**Kick-off: driverless low-lift pallet truck**

Mid-sized warehouses want to move floor-stored pallets without a driver. They ask for a truck that finds its own way without floor marks, drives under a pallet, lifts it clear and carries it off. We plan 300 a year.

**Load.** 1,500 kg, centred 600 mm from the fork heel, with goods up to 1.6 m above the floor. Pallets have open bottoms and three lengthwise runners. The centre runner is 150 mm wide, and each opening beside it is 395 mm wide and 100 mm high. The forks must match the sites' hand trucks: 1,150 mm long and 685 mm over both. Carried pallets must clear 80 mm kerbs.

**Space.** Width at most 1,000 mm, height 2,100 mm, and no more than 550 mm from fork heel to nose. Turning about its load end, the body may sweep a radius of 1.65 m. Mass at most 280 kg, for mezzanine lifts.

**Duty.** Dry indoor floors with short 5% ramps, 30 mm gaps, and 10 mm steps taken at creep speed. At least 1.1 m/s with the body leading. Four hours between charges. The sites' chargers have two brushes, one 28 mm above the other, centred 90 mm above the floor, and give 25 A.

**Safety.** ISO 3691-4 for driverless trucks. Gaps that close in motion must leave 25 mm for a finger (ISO 13854).

**Cost.** Works cost of €14,000, bought parts included. We are a sheet-metal and welding works with some machining. There is no money for press tools or large moulds, and our tumbler takes pieces only up to 300 mm long.

# The design

**What 1,500 kg does to a 280 kg truck**

The payload weighs 14.7 kN and sits 600 mm behind the heel. A counterbalanced truck loses at once. With its ballast centred 275 mm ahead of the heel, in a 550 mm body, it needs 1,500 × 600 / 275 ≈ 3,300 kg. So the load has to stand on wheels inside the forks.

With the forks down, the wheelbase is 1,250 mm and the load's centre is 872 mm behind the drive wheel. The rollers take 14.7 × 872 / 1,250 = 10.3 kN, or 5.1 kN each. This rises to 5.4 kN at full lift, when the wheelbase shortens to 1,197 mm. The drive wheel carries the other 4.4 kN and about 1.3 kN of truck. The bought wheels are rated 800 kg (drive) and 700 kg (each roller).

**Lifting level from one cylinder**

Guide rails would keep the lift frame upright, but the fork rollers would still need a drive of their own. I use a parallelogram of 205 mm links instead. Cranks on the lower links push a rod along each fork, and each rod swings a 130 mm roller lever down. One cylinder lifts both ends, and by geometry the forks stay level within about 1 mm. A 45 × 5 mm tube joins the lower links, so an uneven load can't roll the forks.

The stroke is 115 mm. Fork tops go from 80 to 195 mm, which leaves 20 mm under the pallet's deck on entry and carries its feet up to 95 mm high.

The cylinder lifts payload and frame directly: 14.7 + 1.1 = 15.8 kN. On a 40 mm bore that is 12.6 MPa, and the power pack gives 16. An electric ball screw would also need thrust bearings and a holding brake. The pack's check valve holds the load without them, and the cost aim settles it. A flow regulator screwed into the ram limits lowering speed even if the hose bursts.

**Rods and forks in 50 mm of height**

A rod works hardest with the forks down: 5.1 kN × 130 mm over a 30 mm ear is 22 kN. The rod is 40 × 25 mm S355 bar, 917 mm between pins, and buckles at π²EI/L² = 128 kN. Its M20 thread bears 247 mm² × 345 MPa = 85 kN. The eye is weaker: half the thrust bends its bored 25 mm bar over 35 mm, so it yields at 2 × 2,350 mm³ × 345 MPa / 35 mm = 46 kN. I estimate just that in one rod on a 10 mm step, still to be tested, so the eye must be deepened along the rod.

Each fork is a folded 4 mm channel with two 6 mm spines inside. Suppose its whole share sits at 600 mm. Bending is 5.1 kN × 249 mm + 22 kN × 33 mm = 2.0 kN m. Over 11,200 mm³, with the rod's pull added, that gives about 195 MPa, which S355 would bear. On a step it would be 195 × 46 / 22 = 408 MPa, past its yield, so channel and spines are S700MC. That doesn't help their welds against fatigue, which must still be checked.

The lower links, rods and levers turn on ground 42CrMo4 pins in lined bushes. The lugs round the lever pins hang 12 mm above the floor when the forks are down.

**One wheel that steers past 90°**

Two differential wheels under the column would have to drag the fixed fork rollers sideways. A single steered wheel avoids that. At 90° the truck pivots midway between its rollers, and the range is ±95°.

Turning the standing wheel takes about 0.7 × 5.7 kN × 70 mm / 4 = 70 N m. A 400 W servo through 35:1 and a 30:105 gear pair gives 140 N m, and loads the gearhead with 40 of its 45 N m. A slewing ring carries the unit.

The traction motor stands still on the steering axis and drives through 25:1. It gives 110 N m, or 1.05 kN at the tyre, with 2.57 kN at peak. A 5% ramp needs 0.85 kN plus roughly 0.3 kN of rolling resistance, so ramps draw on the overload and must stay short. Full speed is 1.3 m/s. On the level, the 12 N m brake stops the laden truck at about 1.6 m/s², in 0.52 m; down a 5% ramp it takes 0.73 m.

Two sprung casters steady the body. They press with only 360 N each, so the empty truck keeps its grip.

**A gap that must not catch fingers**

The links carry the lift box 8 mm towards and away from the column. With their pivots 8 mm behind the steering axis, the box would come within 6 mm of the base's rear edges with the forks down, and the battery within 22 mm of the column. So the pivots and the cylinder foot stand 25 mm further back. That leaves 31 mm at the base's rear edges, 47 at the battery and 28 at the column's corners. Between those corners the box's front steps back, and the cables cross a gap of 53 to 61 mm.

**Seeing over the goods**

The lidar stands on an open head frame above the column, with its window from 1,811 to 1,851 mm. From its view the truck steers without floor marks, which site trials must prove. Two safety scanners at the front corners and a safety edge round the bumper protect people. Sensors in the fork tips and at the heel find the pallet. No scanner looks past the load, so forks-first travel is held to 0.3 m/s. That can still crush someone, so the navigation controller allows it only in pallet bays, charging places and approaches to steps, which must be marked off and kept clear of people; the buyer has yet to agree.

**Made without tools**

At 300 a year, laser-cut and folded steel suits both the works and the cost aim. A thermoformed front cover would need a large mould, so the cover is folded from 1.5 mm DC01 in three bends.

- Outside the forks, the plates that carry pins are S355, 6 to 15 mm. Pin holes in welded parts are reamed after welding, and the 12 mm drive plate is milled then too, so weld distortion doesn't reach the bearings.
- Tubes and bars are sawn. Pins are turned and ground. Both steering gears are hobbed and their teeth induction hardened.
- The charging block is milled acetal with two brass strips.
- Exposed edges on pieces over 300 mm are brushed by hand as flat blanks.

Motors, gearboxes, wheels, hydraulics, battery, drives, controllers and sensors are bought.

**Power, cables and hose**

A 48 V, 23 Ah battery holds 1,104 Wh, which is 4.4 h at an estimated mean of 250 W. It rides in the lift box with the power pack. The pack rises with the ram's head, so the short hose hardly flexes. Cables cross to the column in hanging loops of 50 mm radius. The drives and controllers sit on one plate that is wired on the bench.

**Assembly and service**

1. Weld and machine the base, then fit the steering drive, column, cylinder and upper links.
2. Build the lift frame with its linkage, and pin it to the base.
3. Bolt in the steered unit from below, then the traction motor and casters.
4. Add electrics, bumper, contacts, scanners, lidar and cap, then the front cover, battery and rear cover.

The front cover hangs on two studs of its own. Once six screws are out, it lifts off for access to the electrics. The rear cover opens the battery bay. The main pivot pins have threads for a puller.

**Check against the brief**

- Payload 1,500 kg: to be tested. By calculation, rods, forks and cylinder hold it on a level floor.
- Forks 1,150 and 685 mm: met. Pallet openings: met, with at least 117 mm beside each fork and 20 above.
- Kerb clearance 80 mm: met, 95 at full lift.
- Goods to 1.6 m: met, the lidar looks out above 1.8 m.
- Width 892 of 1,000, height 1,869 of 2,100, heel to nose at most 498 of 550 mm: met.
- Swept radius: met, at most 1.51 of 1.65 m.
- Mass: met at the specified 240 kg. My sum by groups is nearer 250, also under 280.
- Speed: met, 1.3 m/s body first against 1.1.
- Ramps: met for short ones only. Gaps and steps: missed from a standstill, to be tested on the move. The rollers need 10.7 kN × 15 / 36 = 4.5 kN to leave a 30 mm gap, and 10.7 kN × 26 / 29 = 9.6 kN to start up a 10 mm step, against 2.57 at peak, so the truck's momentum has to help. Each lever must carry two rollers on a rocker, which halves the gap's force to 2.2 kN, or 2.5 with rolling resistance; their room has to be worked out. A step would still need 4.8 kN: may its approach be marked off and kept clear of people, so that the truck can back off for a run-up?
- Four hours: 4.4 by estimate, to be tested.
- Charger: strips met, at 76 and 104 mm. Its 25 A fills 23 Ah at 1.1 C, which the battery's maker must confirm before release.
- ISO 3691-4: to be tested.
- Finger gap: missed. The box keeps 28 mm from the column's corners and 31 from the base's rear edges. Under the box, the shelf still comes within 12 mm of the drive plate with the forks down, and the power pack's screw heads within 4, so a flexible guard must keep hands out from beside the column and from above. A stiff one would narrow the 28 mm again. The guard has to follow the box over its 115 mm stroke; its shape and fixing have to be worked out. The lugs also close to 12 mm above the floor: may the forks be lowered only where people are kept out?
- €14,000: not costed; parts and hours must be priced first. Folded sheet, one cylinder and one traction motor serve it; hand brushing works against it.

I accept one more limit. Without exit rollers, and with lugs 12 mm off the floor, the truck suits open-bottom pallets only.

The model that follows has neither the paired rollers, the flexible guard nor the deeper rod eyes yet. Its release waits for all three, and the driving tests must be run on the paired rollers.

design.py (build123d, millimetres) builds the pieces and their assembly, and ends with product, the parts list, where each made piece names the folder of its shop programs. Its other words: bodies: what moves as one, the first standing still; joins: how the copies of a body hold; joints: a tree, each at 0 in the pose drawn; stops: copies that meet at the end of a range; loops: pins that close a linkage; couples: gears, screws, belts and cables; rolls: how it runs on the floor; springs: their two ends; cables: drawn only; order: each copy with the way it comes from, and how far; show: about six seconds of the product at work; along: threaded on before the wire is fixed; carries: the load of its use; yearly: how many are made in a year; spec: the ratings, loads, sizes and flows of such a product; drives: what moves each axis; tools: tool points with their payload; unit: two parts of one bought reducer or screw. Part 1 of 5:

FILE: design.py
"""Autonomous low-lift pallet truck, 1500 kg.

The truck's origin lies on the floor under the steering axis; the forks point to +y.
The lift frame's origin lies on the floor under the heel, with the forks lowered.
"""
from math import acos, asin, atan2, cos, degrees, hypot, radians, sin, tan

from build123d import *


SIDES = (1, -1)  # right, left
CLEAR = {3: 3.4, 4: 4.5, 5: 5.5, 6: 6.6, 8: 9, 10: 11}  # ISO 273 clearance holes
PITCH = {3: 0.5, 4: 0.7, 5: 0.8, 6: 1, 8: 1.25, 10: 1.5, 12: 1, 16: 2, 18: 1, 20: 1.5, 22: 1, 40: 1.5}  # M12 and M18 to M40 are the fine threads of sensors, rods and switches
CLINCH = {3: 4.2, 4: 5.4, 5: 6.4, 6: 8.7}  # holes for self-clinching nuts
SUNK_HEAD = 11.2  # ISO 10642 M5
LEAD_IN, SENSOR_THREAD, SWITCH_THREAD = 0.5, 18, 12
COVER_T, SHEET_T, WALL_T, SKIRT_T, PLATE_T, FRAME_T, HEAVY_T = 1.5, 2, 3, 4, 6, 10, 12  # sheet and plate
THIN_R, WALL_R, SKIRT_R, FORK_R = 2, 3, 5, 8  # inside bend radii
EDGE_BREAK, OPEN_HOLE = 0.3, 25  # on cut edges that hands meet; smaller round holes are filled by screws, pins and buttons

# Bumper
WIDTH, NOSE_Y, BASE_REAR_Y, GROUND = 892, -218, 72, 30
EDGE_D, EDGE_CAP, RAIL_H, RAIL_T = 26, 6, 25, 4
BUMPER_Z, BUMPER_T, BUMPER_R = 45, 5, 115
BUMPER_X, BUMPER_Y = WIDTH / 2 - EDGE_D - RAIL_T, NOSE_Y + EDGE_D + RAIL_T
BUMPER_SCREWS = [(224, -161), (357, -129), (300, -76)]
EDGE_LEAD_X, EDGE_LEAD_Z, EDGE_LEAD_D = 125, 38, 7

# Base
BASE_FRONT_X, BASE_FRONT_Y, BASE_SIDE_X, BASE_CORNER_Y, DECK_Z, DROOP = 205, -143, 352, 9, 303, 7
FACET = degrees(atan2(BASE_CORNER_Y - BASE_FRONT_Y, BASE_SIDE_X - BASE_FRONT_X))
FACET_L = hypot(BASE_CORNER_Y - BASE_FRONT_Y, BASE_SIDE_X - BASE_FRONT_X)
GUARD_ALONG, GUARD_OUT, GUARD_R, GUARD_TILT = 148, 45, 66, 3
DOOR_X, DOOR_Z = 145, 284
WELL_X, WELL_Y, WELL_NOSE_X, WELL_NOSE_Y = 212, -78, 170, -95  # the deck's opening under the column
HATCH_X, HATCH_Z = 179, (51, 301)
HATCH_WINDOW, TERMINAL_HOLE = (190, 44), 15  # for the charging cables
HATCH_SCREWS = [(s * 159, z) for s in SIDES for z in (61, 279)]
HOOD_ALONG, HOOD_Z, HOOD_W, HOOD_L, HOOD_SIDE, HOOD_BACK = 160, 249, 70, 88, 41, 102
HOOD_BEVEL = (12, 25)
HOOD_SCREWS = [(s * 17, -92) for s in SIDES]
HOOD_LEAD_Z, HOOD_LEAD_D, LEAD_HOLE, LEAD_BORE = -26, 28, 22, 17  # an M12 plug passes
SCANNER_W, SCANNER_H, SCANNER_OUT, SCANNER_HEAD_D, SCANNER_HEAD_H, SCANNER_HOLES, SCANNER_GLAND = 58, 44, 58, 50, 37, (-15, 15), 6

# Charging contacts
CHARGE_Z, HOUSING_X, HOUSING_FLANGE_X, HOUSING_H, HOUSING_DEPTH = 90, 113, 134, 62, 35
HOUSING_SCREWS, HOUSING_SLOT = [(s * 126, z) for s in SIDES for z in (-20, 20)], 9
BLOCK_X, BLOCK_FLAT_X, BLOCK_T, BLOCK_END_T = 103, 72, 20, 8
STRIP_W, STRIP_GROOVE, STRIP_T, STRIP_SUNK, STRIP_ROWS, STRIP_HOLES = 18, 18.4, 5, 4, (14, -14), (-56, 0, 56)
BLOCK_SCREW_X, BLOCK_POCKET_W, BLOCK_POCKET_X, BLOCK_POCKET_R, BLOCK_POCKET_FLOOR = 88, 11, (74, 95), 3.5, 6
TERMINAL_D, TERMINAL_BORE, TERMINAL_L, LUG_L = 10, 10.2, 21, 20
BLOCK_SCREWS = [(s * BLOCK_SCREW_X, z) for s in SIDES for z in STRIP_ROWS]

# Base frame
FRAME_X = 202.5  # outer face of a side frame
PLATE_Z, PLATE_REAR_Y = DECK_Z - SKIRT_T, 185  # top and tail of the drive plate
FRAME_FOOT_Z, TOWER_FRONT_Y, TOWER_TOP_Z, TOWER_R = 96, -45, 580, 28
TOWER_SCREWS_Z, TOWER_THREAD = (335, 445, 555), 13
FRAME_NOSE_Z, FRAME_FOOT_Y, FRAME_TAIL_Z = 235, (-28, 147), (198, 236)
FRAME_WINDOWS, FRAME_WINDOW_Z, FRAME_WINDOW_H, TOWER_WINDOW = ((-58, 56), (45, 84)), 238, 56, ((14, 365, 28), (28, 560, 16))  # y, width; y, z, radius
BEAM_Y, BEAM_H, BEAM_END_H, BEAM_BELLY_X = 162, 70, 48, 60
CASTER_PLATE_ALONG, CASTER_PLATE_REAR_Y, LINK_LUG_FOOT = 158, 78, 28
OUTRIGGER_X, OUTRIGGER_Y, OUTRIGGER_CORNER = 372, -175, (235, -140)
LEAD_WINDOW = (162, 45, 36, 80)  # x, y, width, length: the cables' way through the drive plate
PLATE_CLAMPS = [(s * x, y) for s in SIDES for x, y in ((172, -118), (110, 112))]  # hold the drive plate on the mill
CASTER_X, CASTER_Y, CASTER_H, CASTER_D, CASTER_W, CASTER_TRAIL = 282, 40, 102, 75, 30, 25
CASTER_SCREWS, CASTER_FLANGE = [(x, y) for x in (-35, 35) for y in (-26, 26)], 5
CASTER_DROOP, CASTER_BUMP, CASTER_TUBE_D, CASTER_STEM_D, CASTER_COLLAR, CASTER_SPRING = 8, 13, 52, 40, 10, (130, 195)
SPRING_D, SPRING_WIRE = 38, 5  # 30 N/mm, pressed 12: the empty truck keeps 1.3 kN on its drive wheel, and 0.8 kN in a dip of 8
CASTER_CROWN = CASTER_H - CASTER_FLANGE - CASTER_BUMP

# Steered drive unit
WHEEL_D, WHEEL_W, HUB_D, HUB_WEB, WHEEL_PCD, WHEEL_PILOT = 210, 70, 170, 10, 70, 40
AXLE_Z, LAYSHAFT_X, SPUR_RATIO, WHEEL_RATIO = WHEEL_D / 2, 66, 3.75, 25
RING_BORE, RING_SPLIT, RING_D, RING_H, RING_SUNK, RING_INNER_PCD, RING_OUTER_PCD, RING_SCREWS = 80, 122, 165, 22, 2, 100, 146, 6
RING_Z = PLATE_Z - HEAVY_T + RING_SUNK - RING_H
MODULE, BACKLASH, GEAR_TEETH, PINION_TEETH, ENCODER_TEETH = 2, 0.16, 105, 30, 21
GEAR_W, GEAR_HUB_D, GEAR_HUB_H, GEAR_PILOT_H, GEAR_BORE = 14, 118, 2, 3, 60
GEAR_Z = RING_Z - GEAR_HUB_H - GEAR_W
PINION_W, PINION_HUB_D, PINION_H, PINION_BORE, PINION_KEY, PINION_KEYWAY, PINION_BEARING = 16, 32, 27, 16, 5, 2.3, 200
END_WASHER_D, END_WASHER_T, END_THREAD = 25, 3, 14
ENCODER_W, ENCODER_HUB_D, ENCODER_H, ENCODER_BORE, ENCODER_KEY, ENCODER_KEYWAY, ENCODER_BEARING = 10, 24, 24, 10, 3, 1.4, -20
ENCODER_RISE, ENCODER_SHOULDER, ENCODER_GROOVE, ENCODER_CLIP_D, ENCODER_CLIP_T, ENCODER_END_PLAY = 3, 12, 8, 16, 1, 0.15  # DIN 6799
STEER_RANGE, STEER_SWITCH_ANGLE, STOP_ANGLE = 95, 100, 109  # the gear's pin trips a switch at 96.5 and meets a stop at 103
STOP_R, STOP_D, STOP_SEAT, STOP_L, STOP_SUNK, SWITCH_GAP = 92, 10, 9.97, 30, 11, 1.5
MOTOR_FRAME, MOTOR_FLANGE, MOTOR_PILOT, MOTOR_PCD, MOTOR_SHAFT, MOTOR_KEY, MOTOR_H = 110, 8, 95, 130, 19, 6, 225
COUPLING_D, COUPLING_Z, JAW_H, JAW_R, COUPLING_HUB_H, COUPLING_SCREW_Z = 40, 257, 14, 10, 22, 11  # size 19
GEARHEAD_D, GEARHEAD_PILOT, GEARHEAD_NOSE, GEARHEAD_PCD, GEARHEAD_H, GEARHEAD_RATIO = 70, 50, 20, 62, 78, 35
SERVO_FRAME, SERVO_FLANGE, SERVO_PILOT, SERVO_PCD, SERVO_SHAFT, SERVO_SHAFT_L, SERVO_H = 60, 7, 50, 70, 14, 25, 122
MOTOR_STUDS, MOTOR_PLUGS = [(x, -14) for x in (-20, 0, 20)], [(x, 8) for x in (-30, -10, 10)]  # U, V, W; feedback, brake, safety encoder
SERVO_PLUGS, ENCODER_PLUGS = (14, -14), (-7, 7)  # power, feedback; drive, safety controller
ENCODER_D, ENCODER_PILOT, ENCODER_PCD, ENCODER_CASE_H = 40, 20, 30, 40

# Column
COLUMN_X, COLUMN_Y, CREASE_Y, COLUMN_BACK_X, COLUMN_BACK_Y = 218, -79, -100, 240, 81
FLARE = degrees(atan2(COLUMN_BACK_X - COLUMN_X, COLUMN_BACK_Y - COLUMN_Y))
CREASE = degrees(atan2(COLUMN_Y - CREASE_Y, COLUMN_X))
SHELL_Z, COVER_Z, COLUMN_TOP_Z, SHELL_FRONT_Y, COVER_REAR_Y = 305, 310, 1500, -28, 75
COVER_EDGE = [(21, COLUMN_TOP_Z + 5), (21, 1418, 6), (-13, 1402, 10), (-13, 742, 12), (90, 694)]  # the cover's rear edge along the side
COVER_SCREWS = [(-2, z) for z in (457, 641, 1459)]
COVER_TOP_GAP, HOOK_Y, HOOK_Z, HOOK_D, HOOK_L, HOOK_DROP = 2.5, -12, 1435, 6, 8, 2  # the cover hangs on two studs
SCREEN_Z, WINDOW_W, WINDOW_H, DISPLAY = 1388, 236, 152, (218, 136)
GASKET_W, GASKET_SQUEEZE, GASKET_DRAFT = 10, 0.3, 2  # the foam is squeezed by 30 %
SCREEN_W, SCREEN_H, SCREEN_T, SCREEN_Y, SCREEN_PLUG, VESA = 270, 185, 32, -80, (-105, -60), 75  # body behind the window, with VESA 75 holes
BRACKET_X, BRACKET_FLANGE, BRACKET_H = 72, 26, 100
BRACKET_SCREWS = [(s * (BRACKET_X + 16), z) for s in SIDES for z in (-35, 35)]
PANEL_Y, BUTTON_TOP_Z, BUTTON_PITCH, BUTTON_HOLE, BUTTON_THREAD, BUTTON_DEPTH = 14, 988, 57, 22.5, 22, 44
BUTTONS_Z = [BUTTON_TOP_Z - k * BUTTON_PITCH for k in range(5)]
FAN_Y, FAN_Z, FAN_FRAME, FAN_PITCH, FAN_T, SPEAKER_T, GRILLE_RINGS, GRILLE_SLOT, GRILLE_RIB = 17, 1080, 60, 50, 15, 28, (7, 12, 17, 22, 27), 2.5, 4
FAN_SCREWS = [(FAN_Y + u * FAN_PITCH / 2, FAN_Z + v * FAN_PITCH / 2) for u in SIDES for v in SIDES]
LENS = [(-10, 1150, 8), (38, 1128, 5), (38, 1411, 5), (16, 1411, 8), (-10, 1398, 8)]
LENS_T, LENS_SCREWS = 3, [(29, 1393), (-1, 1273), (29, 1152)]
LAMP_Y, LAMP_Z, LAMP_W, LAMP_L, LAMP_T = 16, 1273, 12, 200, 6
BEACON_Y, BEACON_D, BEACON_H, BEACON_FLANGE, BEACON_FLANGE_T = 18, 52, 56, 64, 8
BEACON_SCREWS = [(u * 26, v * 26) for u in SIDES for v in SIDES]
LOOM_WINDOW, LINK_SLOT, OPENING_R = (300, 470, 728), (26, 620, 725), 12  # width, bottom, top of the openings in the column's back
STIFFENER_X, STIFFENER_W, STIFFENER_Z = 205, 25, (315, 595)
AERIAL_X, AERIAL_Z, AERIAL_DEPTH = -160, 1440, 10

# Head
POST_Z, POST_H, POST_W, POST_FOOT_Y = COLUMN_TOP_Z + WALL_T, 196, 45, -70
POST_NOTCH = [(90, 34), (31, 81, 5), (31, 130, 5), (90, 169)]
POST_SLOTS, POST_SLOT_Y, POST_SLOT_TOP, POST_SLOT_LENGTHS, SLOT_PITCH, SLOT_W = 7, -52, 168, (108, 60), 11, 5
POST_HOLE_IN, POST_SCREWS_Y, POST_LEAD_Y, POST_LEAD = 24, (-45, 62), 12, (26, 44)
CAP_Z, CAP_TOP, CAP_EAVES, CAP_INSET, CAP_SEAM = POST_Z + POST_H, 115, 5, 101, 0.15
CAP_SLOTS, CAP_SLOT_FOOT, CAP_SLOT_LENGTHS = 8, 18, (86, 51)
LIDAR_Y, LIDAR_HOLE, LIDAR_PCD, PILLAR_FLATS, PILLAR_H, PILLAR_THREAD = -23, 144, 84, 10, 45, 8
TAB_X, TAB_W, TAB_L, TAB_HOLE = 120, 24, 20, 11
LIDAR_W, LIDAR_R = 106, 14
LIDAR_PLUG_X, LIDAR_PLUG_Z = 66, 10
LIDAR_Z = CAP_Z + WALL_T + PILLAR_H

# Electrical plate
RACK_X, RACK_Z, STANDOFF_H, PLATE_STANDOFF_D, BOARD_STANDOFF_D = 175, (734, 1290), 10, 7.1, 4.2
TIE_REACH, TIE_HOLE, TIE_PITCH, TIE_HOLES = 73, 6, 20, 17
RACK_Y = COLUMN_BACK_Y - STANDOFF_H - SHEET_T  # its front face
RACK_SCREWS = [(s * 165, z) for s in SIDES for z in (750, 1111, 1280)]
LUG_T, SOCKET_H, STUD_D = 3, 8, 10
UNITS = {  # x, z, width, height, depth, terminals across and up, how many of them are studs
    "Traction drive": (-72, 810, 150, 105, 48, 5, 2, 5),
    "Steering drive": (92, 810, 110, 85, 36, 3, 3, 0),
    "Converter": (-95, 1040, 110, 70, 38, 4, 2, 0),
    "Safety controller": (28, 1050, 70, 140, 45, 3, 7, 0),
    "Network switch": (122, 1040, 50, 90, 28, 2, 2, 0),
    "Navigation controller": (-85, 1195, 130, 125, 42, 4, 2, 0),
}
POWER_ROW_Z, CONTACTORS_X, FUSES_X, RESISTOR_X, BAR_X, POWER_LUG = 925, (-60, 20, 110, -150), (-105, 65), -20, 155, 31
CONTACTOR_H, FUSE_H, RESISTOR_H, BAR_H = 58, 30, 16, 14
CONTACTOR_STUD, COIL_PLUG = (12, 6), (0, -13)
FUSE_STUDS, RESISTOR_STUDS, SINGLE_FUSE_STUDS = [(0, -15), (-8, 15), (8, 15)], [(0, -17), (0, 17)], [(0, -15), (0, 15)]  # the input first
BAR_STUDS = [(8 * u, 15 * v) for u in SIDES for v in SIDES]
BOARD_X, BOARD_Z, BOARD_W, BOARD_H, BOARD_T, BOARD_HOLE = 82, 1195, 120, 90, 1.6, 3.2
BOARD_SCREWS = [(u * (BOARD_W / 2 - 5), v * (BOARD_H / 2 - 5)) for u in SIDES for v in SIDES]
PLUG_PITCH, PLUG_H = {"PH": 2, "XH": 2.5, "VH": 3.96}, {"PH": 6, "XH": 7, "VH": 11}  # JST headers, by series
BOARD_PLUGS = {  # x, y, series, pins: each kind of circuit has a plug of its own, so that no lead fits a header where it does harm
    "supply": (-44, -38, "VH", 2), "CAN": (-42, 38, "PH", 3), "release": (34, -12, "XH", 5), "lift frame": (34, -38, "XH", 8),
    "steer left": (-29, -38, "XH", 3), "steer right": (-15, -38, "XH", 3), "lift low": (-1, -38, "XH", 3), "lift high": (13, -38, "XH", 3),
    "start": (53, 16, "PH", 2), "up": (53, 0, "PH", 2), "down": (53, -16, "PH", 2),
    "pump": (-27, 38, "XH", 4), "charge": (-13, 38, "PH", 4),
    "left lamp": (-1, 38, "XH", 2), "beacon": (12, 38, "XH", 2), "right lamp": (25, 38, "XH", 2), "fan": (38, 38, "XH", 2),
}

# Forks and lift frame
FORK_SPREAD, FORK_W, FORK_H, FORK_L, FORK_TOP, FORK_T = 685, 150, 50, 1150, 80, 4
STROKE, RAISED = 115, 85
FORK_X, BOX_X = (FORK_SPREAD - FORK_W) / 2, FORK_SPREAD / 2
BOX_FRONT_Y, BOX_TOP_Z, BOX_RIDGE_Y, BOX_EAVES_Z, BOX_WAIST = -163, 852, -104, 815, (-39, 281)
SIDE_PLATE_TOE, SIDE_PLATE_LAP = [(BOX_FRONT_Y, 44, 4), (-133, 46, 10), (-88, FORK_TOP - FORK_H, 10)], 70
EYE_Y, EYE_Z, EYE_D = -128, 783, 28
ARCH_X, ARCH_Z = 288, 259
BAY_Y, BAY_Z, WALL_FOOT_Z, WALL_LIP, WALL_LIP_X = -147, 680, 165, 30, 200
RECESS_X, RECESS_Y = 240, -138  # behind the column the box's front steps back: the gap is 53 to 61 over the stroke, and 28 to 36 at the column's corners; ISO 13854 asks 25 for a finger
LIP_L, LIP_W, LIP_REACH, LIP_T = 456, 15, 46, 2  # the dust lip over that gap
LOOM_Z, TONGUE_X, TONGUE_Z, RELIEF_HOLE = 595, (36, 160), 578, 16
LOOM_X = {"load": -131, "plug": -91, "CAN": -70, "plus": 70, "minus": 92, "pump": 114, "trunk": 136}  # where cables leave for the column
SOCKET_X, SOCKET_Z, SOCKET_D, SOCKET_PITCH, SOCKET_DEPTH, ISOLATOR_Z, ISOLATOR_D = 292, 808, 28, 44, 30, 798, 56
ISOLATOR_THREAD, ISOLATOR_NIB, ISOLATOR_DEPTH, ISOLATOR_STUD, ISOLATOR_HANDLE, PADLOCK_HOLE = 40, 4, 45, 10, (40, 8, 18), 7
WALL_END_Y, NOSE_X, LUG_DROP, ROLLER_WINDOW = 1085, 38, 18, (104, 96)
DROP_FLAT, DROP_RUN, NOSE_FLARE, UPPER_LUG_R, UPPER_LUG_LAP = 16, 50, 30, 21, (35, 85)
HORN_R, HORN_TOE_Y = 22, -48
CONDUIT_D, CONDUIT_WALL, CONDUIT_Y = 6, 0.5, (40, 1060)
BACKREST_W, BACKREST_T, BACKREST_Z = 40, 20, (317, 790)
SHELF_Z, CYLINDER_NOTCH, SHELF_LEAD_Y, SHELF_LEAD_D = 311, (34, -78), -35, 30
TOP_BEAM_Y, TOP_BEAM_Z, TOP_BEAM_W, TOP_BEAM_H, TOP_BEAM_WALL, VENT_X, VENT_D = -110, 665, 50, 100, 5, -300, 6
REAR_SCREWS, LID_SCREWS = [(s * 250, 297) for s in SIDES], [(s * 150, RECESS_Y + 20) for s in SIDES]
TIP_SENSOR_Z, HEEL_SENSOR_X, HEEL_SENSOR_Z, JUNCTION_Z, JUNCTION_LUG = 55, 45, 120, 215, 52  # the heel sensors face the pallet's centre runner
BATTERY_X, BATTERY_Y, BATTERY_W, BATTERY_T, BATTERY_H, PACK_Y = -185, -84, 250, 120, 240, -80
BATTERY_SCREWS = [(s * (BATTERY_W / 2 + 10), 0) for s in SIDES]
BATTERY_STUDS, BATTERY_PLUG = [(70, 40), (105, 40)], (115, -20)  # plus, minus; CAN
STRAP_L, STRAP_W, STRAP_H, STRAP_T = 170, 25, 16, 2  # its carrying strap, lying slack
MAIN_FUSE_X, CHARGE_FUSE_X, MAIN_BAR_X, CHARGE_CONTACTOR_X = -135, 135, 20, 275  # on the top beam's back, and the contactor under it
PACK_X, PACK_H, PACK_SCREWS, PACK_PORT_Y, PACK_VALVE_Y, PACK_TERMINALS = 180, 105, (-30, 30), -28, 22, (70, 100)
PACK_PORT_H, PACK_VALVE_H, PACK_TERMINAL_H, PACK_TAPPED = PACK_H + 14, PACK_H + 45, PACK_H + 5, 16
PACK_PORT_X, LOAD_SWITCH_X, LOAD_SWITCH_H = -16, 16, 50  # two G1/4 ports behind the check valve
PACK_ELBOW_H, PACK_SPOUT, HOSE_R = PACK_PORT_H + 10, 12, 60  # an elbow turns the hose, DN6 to SAE 100R17, toward the cylinder
JUNCTION_H, JUNCTION_INPUTS, JUNCTION_OUTPUTS = 40, (33, -33, 11, -11), (-7, 7)
SPINE_LEAD, SPINE_LEAD_D, SENSOR_OUT, SWITCH_L = (-30, 50), 14, 26, 32

# Linkage: a parallelogram carries the lift frame, and two rods swing the rollers down
SHAFT_Y, SHAFT_Z, UPPER_Z, PIVOT_Y, LINK_L = -42, 107, 615, 33, 205
CRANK_L, CRANK_SKEW, LINK_T, LINK_HUB_D, LINK_BOSS_R, LINK_END_R, CRANK_END_R = 59, -22, 15, 50, 31, 22, 20
TUBE_D, TUBE_WALL, TUBE_REACH, TUBE_DIP, TUBE_BOSS_R, TUBE_BOSS_RUN, TUBE_VENT = 45, 5, 52, 15, 28, 95, 16
UPPER_LINK_R, SHOULDER_L, SHOULDER_THREAD, SHOULDER_THREAD_L = 20, 12, 16, 22  # head and thread to ISO 7379
LEVER_Y, LEVER_Z, LEVER_L, EAR_L, EAR_ANGLE, LEVER_WEB = 849, 29, 130, 32, 105, (28, 78)
LEVER_BOSS_R, EAR_R, AXLE_BOSS_R = 17, 12.5, 20
BIG_PIN, BIG_BUSH, SMALL_PIN, SMALL_BUSH, PIN_PLAY, PIN_PRESS, BUSH_FLANGE, SIDE_PLAY, HUB_BUSH_L = 20, 23, 16, 18, 0.04, 0.04, 1.5, 1, 20
CIRCLIP_GROOVE, CIRCLIP_T, SHAFT_HEAD_D, PIN_HEAD_H = 19, 1.2, 34, 4  # DIN 471
SHAFT_SHIMS = 3  # under each circlip; from none to six are fitted, so that the welded stack may be 3.6 over or under
FLANGE_D, KEEPER_R, PULLER_THREAD, PULLER_DEPTH = 44, 16, 8, 12
SPRING_PIN, SHORT_SPRING_PIN, LONG_SPRING_PIN, EYE_PIN_X = 5, 24, 40, 33  # ISO 8752
ROD_W, ROD_H, ROD_BAR_L, ROD_THREAD, ROD_THREAD_L, ROD_RELIEF = 40, 25, 874, 20, 45, 4  # it carries 22 kN, and buckles at 128
ROD_END_H, ROD_END_L, ROD_END_THREAD = 32, 52, 26
ROLLER_D, ROLLER_W, BEARING_D, BEARING_SEAT, BEARING_W, SPACER_D, AXLE_PLAY, SHIM_T = 78, 92, 47, 46.98, 14, 25, 0.01, 1.2  # seats for 6204 bearings
ENTRY_Y, ENTRY_Z, ENTRY_D, ENTRY_BEVEL, ENTRY_PIN, ENTRY_W = 1054, 42, 60, 2, 12, 125
ENTRY_GROOVE, ENTRY_CLIP_D, ENTRY_CLIP_T, ENTRY_CLIP_X = 9, 18.5, 1.1, 63.2  # DIN 6799
CYLINDER_Y, CYLINDER_LUG_H, CYLINDER_LUG_R, CYLINDER_BORE, CYLINDER_D, CYLINDER_L, RAM_D, PISTON_Z, PISTON_H = 161, 30, 21, 40, 50, 240, 28, 70, 25
RAM_PORT_X, RAM_PORT_Z, PORT_THREAD, PORT_PITCH, PORT_DEPTH, REGULATOR_L, REGULATOR_SPOUT = 32, -44, 13.16, 1.337, 12, 28, 26  # G1/4
LIFT_SWITCH_Y, LIFT_SWITCHES_Z, LIFT_SWITCH_GAP = 125, (112, 217), 2  # the link's arm trips them 4 before each end of the stroke

# The load
PALLET_W, PALLET_L, PALLET_GAP, PALLET_DECK, PALLET_LEG, PALLET_RUNNER = 1220, 1560, 32, 68, 100, 135  # its opening clears the lowered forks by 20
PALLET_MOUTH, PALLET_RAMP, PALLET_FOOT_BEVEL = 30, (60, 200), 15
CARTON, UPPER_CARTON, TOP_CARTON = (572, 475, 447), (540, 580, 447), (417, 520, 173)


def polar(radius, angle):
    return radius * cos(radians(angle)), radius * sin(radians(angle))


def bolt_circle(pcd, count, start=0, centre=(0, 0)):
    return [(centre[0] + u, centre[1] + v) for u, v in (polar(pcd / 2, start + k * 360 / count) for k in range(count))]


# Places that follow from the sizes, with the forks raised
LINK_GAP = BUSH_FLANGE + SIDE_PLAY
SPINE_X = FORK_W / 2 - FORK_T - PLATE_T / 2
HUB_L = 2 * (SPINE_X - PLATE_T / 2 - LINK_GAP)
ARM_X = FORK_X - HUB_L / 2 + LINK_T / 2
LEVER_W = HUB_L
LEVER_INSIDE, CHEEK_X, CRANK_X = LEVER_W - 2 * LINK_T, (LEVER_W - LINK_T) / 2, (ROD_W + HEAVY_T) / 2 + SIDE_PLAY
ROD_EYE_L, ROD_PIN_L, CRANK_PIN_L = LEVER_INSIDE - 2 * SIDE_PLAY, LEVER_W - 2 * SIDE_PLAY, 2 * CRANK_X + HEAVY_T
LEVER_STOP_X, LEVER_LAND = (LEVER_INSIDE - SPRING_PIN) / 2 - 2 * SIDE_PLAY, SPINE_X - PLATE_T / 2  # on the lever's pin: its spring pins, its press seat
SPACER_L, SPACER_BORE, ENTRY_BORE = ROLLER_W - 2 * BEARING_W, BIG_PIN + 0.25, ENTRY_PIN + 0.3
FORKED_W = LINK_T + 2 * LINK_GAP  # between the two plates that carry a pivot pin
PIVOT_PIN_L = FORKED_W + 2 * FRAME_T + 2
SHAFT_STACK = BOX_X + PLATE_T - (FORK_X - SPINE_X - PLATE_T / 2)
SHAFT_GRIP = SHAFT_STACK + SHAFT_SHIMS * SHIM_T
FRAME_MID_X, UPPER_LINK_X = FRAME_X - FRAME_T / 2, FRAME_X - FRAME_T - SHOULDER_L / 2  # the link floats 1 each way on its screws
TUBE_AT, TUBE_L = polar(TUBE_REACH, 180 + TUBE_DIP), 2 * ARM_X - LINK_T
SPINE_TOP = FORK_TOP - FORK_T - FORK_R - 1
CONDUIT_X, CONDUIT_Z = SPINE_X - 0.5, SPINE_TOP + CONDUIT_D / 2
PIVOT_Z, TOWER_Z = SHAFT_Z + STROKE / 2, UPPER_Z + STROKE / 2
LINK_ANGLE = degrees(asin((RAISED - STROKE / 2) / LINK_L))
HEEL_Y = PIVOT_Y + polar(LINK_L, LINK_ANGLE)[0] - SHAFT_Y
LEVER_ANGLE = degrees(asin((ROLLER_D / 2 - RAISED - LEVER_Z) / LEVER_L))
CRANK_PIN, EAR_PIN = polar(CRANK_L, CRANK_SKEW - 90), polar(EAR_L, EAR_ANGLE)
LIFT = Pos(0, HEEL_Y, RAISED)
LINK = LIFT * Pos(0, SHAFT_Y, SHAFT_Z) * Rot(LINK_ANGLE, 0, 0)
UPPER = LIFT * Pos(0, SHAFT_Y, UPPER_Z) * Rot(LINK_ANGLE, 0, 0)
LEVER = LIFT * Pos(0, LEVER_Y, LEVER_Z) * Rot(LEVER_ANGLE, 0, 0)
ROD_FROM, ROD_TO = (LINK * Pos(0, *CRANK_PIN)).position, (LEVER * Pos(0, *EAR_PIN)).position
ROD_L = (ROD_TO - ROD_FROM).length
ROD = Pos(ROD_FROM) * Rot(degrees(asin((ROD_TO - ROD_FROM).Z / ROD_L)), 0, 0)
CYLINDER_FOOT = Vector(0, CYLINDER_Y, PLATE_Z + CYLINDER_LUG_H)
CYLINDER_HEAD = (LIFT * Pos(0, TOP_BEAM_Y, TOP_BEAM_Z - CYLINDER_LUG_H)).position
CYLINDER_WAY = (CYLINDER_HEAD - CYLINDER_FOOT).normalized()
CYLINDER_TURN = Rot(-degrees(asin(CYLINDER_WAY.Y)), 0, 0)
RAM_L = TOP_BEAM_Z - CYLINDER_LUG_H - CYLINDER_FOOT.Z - PISTON_Z
PINION_AT = polar(MODULE * (GEAR_TEETH + PINION_TEETH) / 2, PINION_BEARING)
ENCODER_AT = polar(MODULE * (GEAR_TEETH + ENCODER_TEETH) / 2, ENCODER_BEARING)
PINION_Z, ENCODER_GEAR_Z = GEAR_Z - (PINION_W - GEAR_W) / 2, GEAR_Z + ENCODER_RISE
GEARHEAD_SCREWS, ENCODER_SCREWS = bolt_circle(GEARHEAD_PCD, 4, 45, PINION_AT), bolt_circle(ENCODER_PCD, 3, 0, ENCODER_AT)
STOPS = [polar(STOP_R, 90 - s * STOP_ANGLE) for s in SIDES]
STEER_SWITCHES = [polar(STOP_R, 90 - s * STEER_SWITCH_ANGLE) for s in SIDES]


def side_x(y, inset=0):
    """Half the column's width at y, measured so far inside its skin."""
    return COLUMN_X + (y - COLUMN_Y) * tan(radians(FLARE)) - inset / cos(radians(FLARE))


def front_y(x, inset=0):
    return CREASE_Y + abs(x) * tan(radians(CREASE)) + inset / cos(radians(CREASE))


def deck_z(x):
    return DECK_Z - (x - BASE_FRONT_X) * tan(radians(DROOP))


def facet_point(along, out=0):
    """A point in plan on the base's right-hand facet, or so far outside it."""
    (a, b), (c, d) = polar(along, FACET), polar(out, FACET - 90)
    return BASE_FRONT_X + a + c, BASE_FRONT_Y + b + d


def base_corners(out=0):
    """The right half of the base in plan, front to rear."""
    return [(BASE_FRONT_X + out * tan(radians(FACET / 2)), BASE_FRONT_Y - out), (BASE_SIDE_X + out, BASE_CORNER_Y - out * tan(radians(45 - FACET / 2))),
            (BASE_SIDE_X + out, BASE_REAR_Y)]


def both_sides(right):
    """The corners of a symmetric outline, from those of its right half."""
    return [(-c[0], *c[1:]) for c in right[::-1] if c[0]] + list(right)


def upright(point, normal):
    """A plane on an upright wall: z along the normal, y up."""
    return Plane(point, Vector(0, 0, 1).cross(Vector(normal)), normal)


def side_plane(side=1, inset=0):
    """The column's side; its x runs to the rear on the right, to the front on the left."""
    normal = Vector(side * cos(radians(FLARE)), -sin(radians(FLARE)), 0)
    return upright(Vector(side * side_x(0), 0, 0) - normal * inset, normal)


def facet_plane(side=1, along=0, z=0):
    (x, y), (u, v) = facet_point(along), polar(1, FACET - 90)
    return upright((side * x, y, z), (side * u, v, 0))


def post_hole(side, y):
    return side_plane(side, POST_HOLE_IN).from_local_coords((side * y, 0))


def post_lead(side):
    return Pos(post_hole(side, POST_LEAD_Y)) * Rot(0, 0, -side * FLARE)


def facing(point, normal):
    return Plane(point, z_dir=normal).location


def behind(screw, grip):
    """The place of a screw's nut."""
    return screw * facing((0, 0, -grip), (0, 0, -1))


def on_side(side, y, z, inset=COVER_T):
    return side_plane(side, inset).location * Pos(side * y, z)


def on_rack(x, z, out=0):
    return Plane.XZ.location * Pos(x, z, out - RACK_Y)


def unit_lugs(name):
    _, _, width, height, *_ = UNITS[name]
    return [(s * (width / 2 + 7), v) for s in SIDES for v in ((0,) if height < 100 else (-height / 3, height / 3))]


def unit_sockets(name):
    """Row by row from the lower left."""
    _, _, width, height, _, across, up, _ = UNITS[name]
    return [((i + 0.5) * width / across - width / 2, (k + 0.5) * height / up - height / 2) for k in range(up) for i in range(across)]


UNIT_SCREWS = [(UNITS[n][0] + u, UNITS[n][1] + v) for n in UNITS for u, v in unit_lugs(n)]
UNIT_SCREWS += [(x, POWER_ROW_Z + s * POWER_LUG) for x in (*CONTACTORS_X, *FUSES_X, RESISTOR_X, BAR_X) for s in SIDES]
BEAM_SCREWS = [x + s * POWER_LUG for x in (MAIN_FUSE_X, CHARGE_FUSE_X, MAIN_BAR_X) for s in SIDES]
CONTACTOR_SCREWS = [CHARGE_CONTACTOR_X + s * POWER_LUG for s in SIDES]
COLUMN_PLAN = both_sides([(0, CREASE_Y), (COLUMN_X, COLUMN_Y), (COLUMN_BACK_X, COLUMN_BACK_Y)])
FRONT_FACE = upright((0, CREASE_Y, 0), (sin(radians(CREASE)), -cos(radians(CREASE)), 0))  # right half, from the crease
POST_SCREWS = [post_hole(s, y) for s in SIDES for y in POST_SCREWS_Y]
LIDAR_SCREWS = bolt_circle(LIDAR_PCD, 3, 90, (0, LIDAR_Y))
TABS = [at for s in SIDES for at in (Pos(s * TAB_X, front_y(TAB_X, COVER_T)) * Rot(0, 0, s * CREASE), Pos(s * TAB_X, COLUMN_BACK_Y - COVER_T) * Rot(0, 0, 180))]
TAB_SCREWS = [(at * Pos(0, TAB_HOLE)).position for at in TABS]


# Sketches and features that many pieces share

def contour(*corners):
    """A face through corners (u, v), or (u, v, radius) where they are rounded."""
    with BuildSketch() as face:
        Polygon(*[c[:2] for c in corners], align=None)
        for u, v, radius in (c for c in corners if len(c) > 2):
            fillet(face.vertices().sort_by_distance((u, v, 0))[0], radius)
    return face.sketch


def hull(*circles):
    """The face inside a belt round circles (u, v, radius), listed anticlockwise."""
    touches = []
    for (u, v, r), (x, y, s) in zip(circles, circles[1:] + circles[:1]):
        angle = degrees(atan2(y - v, x - u) - acos((r - s) / hypot(x - u, y - v)))
        touches.append((Vector(u, v) + Vector(polar(r, angle)), Vector(x, y) + Vector(polar(s, angle))))
    with BuildSketch() as face:
        with BuildLine():
            for (start, end), (following, _) in zip(touches, touches[1:] + touches[:1]):
                Line(start, end)
                TangentArc(end, following, tangent=end - start)
        make_face()
    return face.sketch


def bent(corners, thickness, radius):
    """The section of a folded sheet: one face runs through the corners, and the metal lies to its left."""
    points = [Vector(c) for c in corners]
    ways = [(b - a).normalized() for a, b in zip(points, points[1:])]
    near, far = [], []
    for p, before, after in zip(points, ways[:1] + ways, ways + ways[-1:]):
        q = p + Vector(0, 0, 1).cross(before + after) * (thickness / (1 + before.dot(after)))
        turn = before.cross(after).Z
        radii = ((), ()) if abs(turn) < 1e-9 else ((radius + thickness,), (radius,))[::1 if turn > 0 else -1]
        near.append((p.X, p.Y, *radii[0]))
        far.append((q.X, q.Y, *radii[1]))
    return contour(*near, *far[::-1])


def pad(plane, sketch, start, end, mode=Mode.ADD):
    """Extrudes a sketch on a plane, from one height above it to another."""
    extrude(plane.offset(start) * sketch, end - start, dir=plane.z_dir, mode=mode)


def cut(plane, sketch, start, end):
    pad(plane, sketch, start, end, Mode.SUBTRACT)


def block(x, y, z, mode=Mode.ADD):
    """A box between the limits x, y and z."""
    with Locations((min(x), min(y), min(z))):
        Box(abs(x[1] - x[0]), abs(y[1] - y[0]), abs(z[1] - z[0]), align=Align.MIN, mode=mode)


def bosses(plane, places, d, start, end, mode=Mode.ADD):
    with BuildSketch() as circles:
        with Locations(*places):
            Circle(d / 2)
    pad(plane, circles.sketch, start, end, mode)


def bores(plane, places, d, start, end):
    bosses(plane, places, d, start, end, Mode.SUBTRACT)


def circles(places, d):
    """Holes in the sketch at hand."""
    with Locations(*places):
        Circle(d / 2, mode=Mode.SUBTRACT)


def window(u, v, width, height, radius):
    """A rounded window in the sketch at hand."""
    with Locations((u, v)):
        RectangleRounded(width, height, radius, mode=Mode.SUBTRACT)


def lead_window(side):
    """The cables' way through a post's flanges."""
    with BuildSketch() as face:
        with Locations(post_lead(side)):
            RectangleRounded(*POST_LEAD, OPENING_R)
    return face.sketch


def lead_ins(part, *diameters, beyond=0):
    """Chamfers the mouths of reamed holes across the truck, those beyond so far from the middle."""
    mouths = part.edges().filter_by(GeomType.CIRCLE).filter_by(lambda e: e.is_closed and round(2 * e.radius, 2) in diameters and abs(e.arc_center.X) > beyond)
    chamfer(mouths, LEAD_IN)


def break_edges(sheet, size):
    """Breaks the cut edges round both skins of a sheet piece; size 0 leaves it as the laser cuts it."""
    faces, beside, rims = sheet.faces().sort_by(SortBy.AREA), {}, []
    for face in faces:
        for edge in face.edges():
            beside.setdefault(edge, []).append(face)
    for _ in SIDES:
        skin = [faces[-1]]
        for face in skin:
            for edge in face.edges():
                a, b = (each.normal_at(edge @ 0.5) for each in beside[edge])
                if a.get_angle(b) < 1:
                    skin += [each for each in beside[edge] if each not in skin]
                elif not edge.is_closed or 2 * edge.radius > OPEN_HOLE:
                    rims.append(edge)
        faces = [face for face in faces if face not in skin]
    if size:
        chamfer(rims, size)


def turned(*profile):
    """Revolves a profile of (radius, z) about z."""
    revolve(Plane.XZ * contour(*profile), Axis.Z)


def hexagon(across_flats):
    with BuildSketch() as face:
        RegularPolygon(across_flats / 2, 6, major_radius=False)
    return face.sketch


def toothed(teeth):
    """A spur gear's outline as the hob leaves it, 20 degree involute, with a tooth on +x."""
    pitch = MODULE * teeth / 2
    base, tip, root = pitch * cos(radians(20)), pitch + MODULE, pitch - 1.25 * MODULE

    def half_tooth(r):
        pressure = acos(min(base / r, 1))
        return 90 / teeth + degrees(tan(radians(20)) - radians(20) - tan(pressure) + pressure - BACKLASH / 2 / pitch)

    flank = [root, pitch - MODULE / 2, pitch + MODULE / 4, tip]
    with BuildSketch() as face:
        with BuildLine():
            for at in (k * 360 / teeth for k in range(teeth)):
                rising, falling = ([polar(r, at + s * half_tooth(r)) for r in flank] for s in (-1, 1))
                Spline(*rising)
                ThreePointArc(rising[-1], polar(tip, at), falling[-1])
                Spline(*falling[::-1])
                ThreePointArc(falling[0], polar(root, at + 180 / teeth), polar(root, at + 360 / teeth - half_tooth(root)))
        make_face()
    return face.sketch


XY, XZ, YZ, CENTRE = Plane.XY, Plane.XZ, Plane.YZ, [(0, 0)]  # heights above XZ run to -y


# Base frame

def make_drive_plate():
    """Carries the slewing ring, both motors and the cylinder's foot"""
    x, y, width, length = LEAD_WINDOW
    with BuildPart() as plate:
        with BuildSketch(XY.offset(-HEAVY_T)):
            add(contour(*both_sides([(FRAME_X - FRAME_T, BASE_FRONT_Y + SKIRT_T), (FRAME_X - FRAME_T, PLATE_REAR_Y)])))
            for side in SIDES:
                window(side * x, y, width, length, OPENING_R)
            circles(CENTRE, MOTOR_PILOT)
            circles(bolt_circle(MOTOR_PCD, 4, 45), 8)
            circles(bolt_circle(RING_OUTER_PCD, RING_SCREWS), CLEAR[8])
            circles([PINION_AT], GEARHEAD_PILOT)
            circles(GEARHEAD_SCREWS, CLEAR[5])
            circles([ENCODER_AT], ENCODER_PILOT)
            circles(ENCODER_SCREWS, CLEAR[3])
            circles(STOPS, STOP_SEAT)
            circles(STEER_SWITCHES, SWITCH_THREAD)
            circles(PLATE_CLAMPS, CLEAR[8])
        extrude(amount=HEAVY_T)
        bores(XY, CENTRE, RING_D, -HEAVY_T, RING_SUNK - HEAVY_T)
    return plate.part


def make_side_frame(edge=EDGE_BREAK):
    """Holds the pins of a lower and an upper link, and the column"""
    front, back = BASE_FRONT_Y + 2 * SKIRT_T, COLUMN_BACK_Y - SHEET_T
    with BuildPart() as frame:
        with BuildSketch(YZ):
            add(contour((front, PLATE_Z), (front, FRAME_NOSE_Z), *[(y, FRAME_FOOT_Z, 15) for y in FRAME_FOOT_Y], (FRAME_FOOT_Y[1], FRAME_TAIL_Z[0], 30),
                        (PLATE_REAR_Y, FRAME_TAIL_Z[1], 15), (PLATE_REAR_Y, PLATE_Z),
                        (back, PLATE_Z), (back, TOWER_TOP_Z, 20), (PIVOT_Y + TOWER_R, TOWER_Z), (PIVOT_Y - TOWER_R, TOWER_Z), (TOWER_FRONT_Y, PLATE_Z)))
            with Locations((PIVOT_Y, TOWER_Z)):
                Circle(TOWER_R)
            add(hull(*TOWER_WINDOW), mode=Mode.SUBTRACT)
            for y, width in FRAME_WINDOWS:
                window(y, FRAME_WINDOW_Z, width, FRAME_WINDOW_H, 20)
            circles([(PIVOT_Y, PIVOT_Z)], BIG_PIN)
            circles([(PIVOT_Y, PIVOT_Z - KEEPER_R)], 6)
            circles([(PIVOT_Y, TOWER_Z)], SHOULDER_THREAD)
            circles([(LIFT_SWITCH_Y, z) for z in LIFT_SWITCHES_Z], SWITCH_THREAD)
        extrude(amount=FRAME_T / 2, both=True)
        lead_ins(frame, BIG_PIN)
        bores(XZ, [(0, z) for z in TOWER_SCREWS_Z], 5, -back, TOWER_THREAD - back)
        bores(XZ, [(0, z) for z in TOWER_SCREWS_Z], 5 - PITCH[5], -back, TOWER_THREAD + 3 - back)
        break_edges(frame, edge)
    return frame.part


def make_cross_beam():
    """Stands under the cylinder's foot"""
    with BuildPart() as beam:
        with BuildSketch(XZ):
            add(contour(*both_sides([(BEAM_BELLY_X, -BEAM_H, 100), (FRAME_X - FRAME_T, -BEAM_END_H), (FRAME_X - FRAME_T, 0)])))
        extrude(amount=HEAVY_T / 2, both=True)
    return beam.part


def lug(height, radius, foot, keeper=False):
    """A lug with its pin hole at the origin and its foot below."""
    with BuildPart() as plate:
        with BuildSketch(YZ):
            add(contour((-foot, -height), (foot, -height), (radius, 0), (-radius, 0)))
            Circle(radius)
            circles(CENTRE, BIG_PIN)
            if keeper:
                circles([(0, -KEEPER_R)], 6)
        extrude(amount=FRAME_T / 2, both=True)
        lead_ins(plate, BIG_PIN)
    return plate.part


def make_cylinder_lug():
    return lug(CYLINDER_LUG_H, CYLINDER_LUG_R, CYLINDER_LUG_R, keeper=True)


def make_link_lug():
    return lug(PIVOT_Z - CASTER_H - FRAME_T, LINK_END_R, LINK_LUG_FOOT)


def make_caster_plate():
    """Joins side frame and skirt above a caster"""
    (x, y), (side, corner) = facet_point(CASTER_PLATE_ALONG, -SKIRT_T), base_corners(-SKIRT_T)[1]
    outline = (FRAME_X, y), (x, y), (side, corner, 2 * SKIRT_R), (side, CASTER_PLATE_REAR_Y), (FRAME_X, CASTER_PLATE_REAR_Y)
    with BuildPart() as plate:
        with BuildSketch():
            add(contour(*[(u - CASTER_X, v - CASTER_Y, *r) for u, v, *r in outline]))
            circles(CASTER_SCREWS, 8)
            circles(CENTRE, CASTER_TUBE_D + 1)
        extrude(amount=FRAME_T / 2, both=True)
    return plate.part


def make_skirt(edge=EDGE_BREAK):
    """The faceted wall of the base, with the wheel's door behind the hatch."""
    low, setback = deck_z(BASE_SIDE_X), SKIRT_T + 1
    with BuildPart() as skirt:
        pad(XY, bent(both_sides(base_corners()), SKIRT_T, SKIRT_R), BUMPER_Z, DECK_Z)
        cut(XZ, contour(*both_sides([(DOOR_X, 0), (DOOR_X, DOOR_Z, 15)])), -BASE_FRONT_Y - 10, -BASE_FRONT_Y + 10)
        bores(XZ, HATCH_SCREWS, CLINCH[6], -BASE_FRONT_Y - 10, -BASE_FRONT_Y + 10)
        for s in SIDES:
            cut(facet_plane(s), contour((s * setback, DECK_Z), (s * (FACET_L - setback), low), (s * 2 * FACET_L, low), (s * 2 * FACET_L, DECK_Z)), -80, 10)
            bores(facet_plane(s, HOOD_ALONG, HOOD_Z), HOOD_SCREWS, CLINCH[5], -SKIRT_T, 0)
            bores(facet_plane(s, HOOD_ALONG, HOOD_Z), [(0, HOOD_LEAD_Z)], LEAD_HOLE, -SKIRT_T, 0)
        break_edges(skirt, edge)
    return skirt.part


def make_deck(edge=EDGE_BREAK):
    """Lies inside the skirt; its two wings droop."""
    front, corner, rear = base_corners(-SKIRT_T - 0.2)
    wing = Plane((BASE_FRONT_X, 0, 0), z_dir=(sin(radians(DROOP)), 0, cos(radians(DROOP))), x_dir=(cos(radians(DROOP)), 0, -sin(radians(DROOP))))

    def on_wing(*corners):
        return contour(*[((x - BASE_FRONT_X) / cos(radians(DROOP)), *rest) for x, *rest in corners])

    with BuildPart() as deck:
        pad(XZ, bent([(BASE_SIDE_X, deck_z(BASE_SIDE_X) - DECK_Z), (BASE_FRONT_X, 0), (0, 0)], SKIRT_T, SKIRT_R), -BASE_REAR_Y, -front[1])
        cut(wing, on_wing(facet_point(-10, -SKIRT_T - 0.4), (*corner, SKIRT_R), (rear[0], 90), (400, 90), (400, -160)), -10, 10)
        cut(wing, on_wing((180, WELL_Y), (WELL_X, WELL_Y, 4), (WELL_X, 90), (180, 90)), -10, 10)
        cut(XY, contour((0, WELL_NOSE_Y), (WELL_NOSE_X, WELL_Y), (190, WELL_Y), (190, 90), (0, 90)), -10, 10)
        mirror(about=YZ)
        break_edges(deck, edge)
    return deck.part

def make_scanner_guard():
    """The round ear over a corner scanner; its straight edge, along x, meets the skirt."""
    with BuildPart() as guard:
        with BuildSketch():
            add(hull((8, 0, 2), (GUARD_ALONG, -GUARD_OUT, GUARD_R)))
            Rectangle(2 * FACET_L, GUARD_R, align=Align.MIN, mode=Mode.SUBTRACT)
        extrude(amount=SKIRT_T / 2, both=True)
    return guard.part


def make_outrigger(edge=EDGE_BREAK):
    """Stands out under the skirt to carry the bumper plate"""
    front, corner, rear = base_corners(-SKIRT_T - 1)
    (x, y), inner = OUTRIGGER_CORNER, DOOR_X + 5
    with BuildPart() as plate:
        with BuildSketch():
            add(contour((inner, front[1]), front, corner, rear, (OUTRIGGER_X, BASE_REAR_Y, 5), (OUTRIGGER_X, y, 12), (x, OUTRIGGER_Y, 12), (inner, OUTRIGGER_Y, 5)))
            circles(BUMPER_SCREWS, 5)
        extrude(amount=PLATE_T / 2, both=True)
        break_edges(plate, edge)
    return plate.part


# Bumper, hatch, charging contacts and scanner hoods

def make_bumper_plate(edge=EDGE_BREAK):
    front, corner, rear = base_corners(0.5)
    with BuildPart() as plate:
        with BuildSketch():
            add(contour(*both_sides([(BUMPER_X, BUMPER_Y, BUMPER_R), (BUMPER_X, BASE_REAR_Y), rear, (*corner, 6), (*front, 6)])))
        extrude(amount=BUMPER_T)
        with Locations(*[(s * x, y, BUMPER_T) for s in SIDES for x, y in BUMPER_SCREWS]):
            CounterSinkHole(CLEAR[5] / 2, SUNK_HEAD / 2, counter_sink_angle=90)
        break_edges(plate, edge)
    return plate.part


def make_edge_rail():
    """A flat bar round the bumper plate, which carries the safety edge."""
    with BuildPart() as rail:
        pad(XY, bent(both_sides([(BUMPER_X + RAIL_T, BUMPER_Y - RAIL_T), (BUMPER_X + RAIL_T, BASE_REAR_Y)]), RAIL_T, BUMPER_R), 0, RAIL_H)
        bores(XZ, [(EDGE_LEAD_X, EDGE_LEAD_Z - GROUND)], EDGE_LEAD_D, -BUMPER_Y, RAIL_T - BUMPER_Y)
    return rail.part


def make_hatch(edge=EDGE_BREAK):
    with BuildPart() as hatch:
        with BuildSketch(XZ):
            add(contour(*both_sides([(HATCH_X, z, 3) for z in HATCH_Z])))
            circles(HATCH_SCREWS, CLEAR[6])
            circles([(x, CHARGE_Z + z) for x, z in HOUSING_SCREWS], CLINCH[4])
            window(0, CHARGE_Z, *HATCH_WINDOW, OPENING_R)
        extrude(amount=SHEET_T)
        break_edges(hatch, edge)
    return hatch.part


def make_contact_housing():
    """A hat section with a folded lid, which holds the contact block out over the bumper."""
    top, fold = HOUSING_H / 2, SHEET_T + THIN_R
    with BuildPart() as housing:
        pad(XY, bent(both_sides([(HOUSING_X, -HOUSING_DEPTH), (HOUSING_X, -SHEET_T), (HOUSING_FLANGE_X, -SHEET_T)]), SHEET_T, THIN_R), -top, top - fold - 1)
        for s in SIDES:
            block((s * (HOUSING_X - SHEET_T), s * HOUSING_X), (fold + 1 - HOUSING_DEPTH, -fold - 1), (0, top))
        pad(YZ, bent([(-0.5, top), (-HOUSING_DEPTH, top), (-HOUSING_DEPTH, 0)], SHEET_T, THIN_R), fold + 1 - HOUSING_X, HOUSING_X - fold - 1)
        with BuildSketch(XZ):
            with Locations(*HOUSING_SCREWS):
                SlotOverall(HOUSING_SLOT, CLEAR[4])
        extrude(amount=SHEET_T, mode=Mode.SUBTRACT)
        bores(XZ, BLOCK_SCREWS, CLINCH[4], HOUSING_DEPTH - SHEET_T, HOUSING_DEPTH)
        bores(XZ, [(0, z) for z in STRIP_ROWS], TERMINAL_HOLE, HOUSING_DEPTH - SHEET_T, HOUSING_DEPTH)
    return housing.part


def make_contact_block():
    """Insulates the two strips; its ramps lead the charger's brushes on."""
    with BuildPart() as body:
        pad(XZ, contour(*both_sides([(BLOCK_X, 0), (BLOCK_X, BLOCK_END_T), (BLOCK_FLAT_X, BLOCK_T)])), -HOUSING_H / 2, HOUSING_H / 2)
        with BuildSketch(XY.offset(BLOCK_T - STRIP_SUNK)):
            with Locations(*[(0, y) for y in STRIP_ROWS]):
                Rectangle(2 * BLOCK_X, STRIP_GROOVE)
        extrude(amount=STRIP_SUNK, mode=Mode.SUBTRACT)
        with BuildSketch(XY.offset(BLOCK_POCKET_FLOOR)):
            with Locations(*[(s * sum(BLOCK_POCKET_X) / 2, y) for s in SIDES for y in STRIP_ROWS]):
                RectangleRounded(BLOCK_POCKET_X[1] - BLOCK_POCKET_X[0], BLOCK_POCKET_W, BLOCK_POCKET_R)
        extrude(amount=BLOCK_T, mode=Mode.SUBTRACT)
        bores(XY, BLOCK_SCREWS, CLEAR[4], 0, BLOCK_T)
        for x in STRIP_HOLES:
            bores(XY, [(x, y) for y in STRIP_ROWS], 5 if x else TERMINAL_BORE, 0, BLOCK_T)
    return body.part


def make_contact_strip():
    with BuildPart() as strip:
        with BuildSketch():
            RectangleRounded(2 * BLOCK_FLAT_X, STRIP_W, 1)
        extrude(amount=STRIP_T)
        with Locations(*[(x, 0, STRIP_T) for x in STRIP_HOLES]):
            CounterSinkHole(CLEAR[5] / 2, SUNK_HEAD / 2, counter_sink_angle=90)
    return strip.part


def make_scanner_hood():
    """Its back lies on the skirt at z = 0, and the scanner hangs under its roof at y = 0."""
    half, fold = HOOD_W / 2, WALL_T + WALL_R
    with BuildPart() as hood:
        pad(XY, bent([(half, -HOOD_SIDE), (half, 0), (-half, 0), (-half, -HOOD_SIDE)], WALL_T, WALL_R), fold + 2, HOOD_L)
        pad(YZ, bent([(-HOOD_BACK, 0), (0, 0), (0, HOOD_L / 2)], WALL_T, WALL_R), fold + 1 - half, half - fold - 1)
        cut(YZ, contour((-HOOD_SIDE, HOOD_L - HOOD_BEVEL[1]), (HOOD_BEVEL[0] - HOOD_SIDE, HOOD_L), (-HOOD_SIDE, HOOD_L)), -half, half)
        bores(XY, HOOD_SCREWS, CLEAR[5], 0, WALL_T)
        bores(XY, [(0, HOOD_LEAD_Z)], HOOD_LEAD_D, 0, WALL_T)
        bores(XZ, [(0, SCANNER_OUT + z) for z in SCANNER_HOLES], CLEAR[4], 0, WALL_T)
    return hood.part


# Steering gears

def make_steering_gear():
    """Lies between the slewing ring, which its pilot enters, and the gearbox."""
    hub, top, pilot, bore = GEAR_W + GEAR_HUB_H, GEAR_W + GEAR_HUB_H + GEAR_PILOT_H, (RING_BORE - PIN_PLAY) / 2, GEAR_BORE / 2
    with BuildPart() as gear:
        pad(XY, toothed(GEAR_TEETH), 0, GEAR_W)
        turned((0, GEAR_W), (GEAR_HUB_D / 2, GEAR_W), (GEAR_HUB_D / 2, hub), (pilot, hub), (pilot, top - 0.5), (pilot - 0.5, top), (0, top))
        bores(XY, CENTRE, 2 * bore, 0, top)
        chamfer(gear.edges().filter_by(lambda e: e.geom_type == GeomType.CIRCLE and abs(e.radius - bore) < 0.01).sort_by(Axis.Z)[0], 0.5)
        bores(XY, bolt_circle(RING_INNER_PCD, RING_SCREWS), CLEAR[6], 0, top)
        bores(XY, [(0, STOP_R)], STOP_SEAT, 0, GEAR_W)
    return gear.part


def small_gear(teeth, width, hub_d, height, bore):
    with BuildPart() as gear:
        pad(XY, toothed(teeth), 0, width)
        bosses(XY, CENTRE, hub_d, width, height)
        bores(XY, CENTRE, bore, 0, height)
        chamfer(gear.edges().filter_by(lambda e: e.geom_type == GeomType.CIRCLE and abs(e.radius - bore / 2) < 0.01).sort_by(Axis.Z)[-1], 0.5)
    return gear.part


def make_steering_pinion():
    """An end screw draws its hub against the shaft's shoulder."""
    with BuildPart() as pinion:
        add(small_gear(PINION_TEETH, PINION_W, PINION_HUB_D, PINION_H, PINION_BORE))
        block((0, PINION_BORE / 2 + PINION_KEYWAY), (-PINION_KEY / 2, PINION_KEY / 2), (0, PINION_H), Mode.SUBTRACT)  # DIN 6885 keyway
    return pinion.part


def make_end_washer():
    return sleeve(END_WASHER_D, CLEAR[5], END_WASHER_T)


def make_encoder_gear():
    """Keyed, and captive between the shaft's shoulder and a clip."""
    with BuildPart() as gear:
        add(small_gear(ENCODER_TEETH, ENCODER_W, ENCODER_HUB_D, ENCODER_H, ENCODER_BORE))
        block((0, ENCODER_BORE / 2 + ENCODER_KEYWAY), (-ENCODER_KEY / 2, ENCODER_KEY / 2), (0, ENCODER_H), Mode.SUBTRACT)  # DIN 6885 keyway
    return gear.part


# Column

def hook_notch():
    """A stud of the cover slides in over a sill, and drops behind it"""
    r, mouth = HOOK_D / 2 + 1, SHELL_FRONT_Y - 5
    floor, rise = HOOK_Z - HOOK_D / 2, HOOK_DROP - 0.5
    top = floor + rise + 2 * r
    return contour((mouth, floor - 3), (HOOK_Y - r - rise, floor + rise, 1), (HOOK_Y - r, floor, 1), (HOOK_Y + r, floor, 2), (HOOK_Y + r, top, 3), (mouth, top))
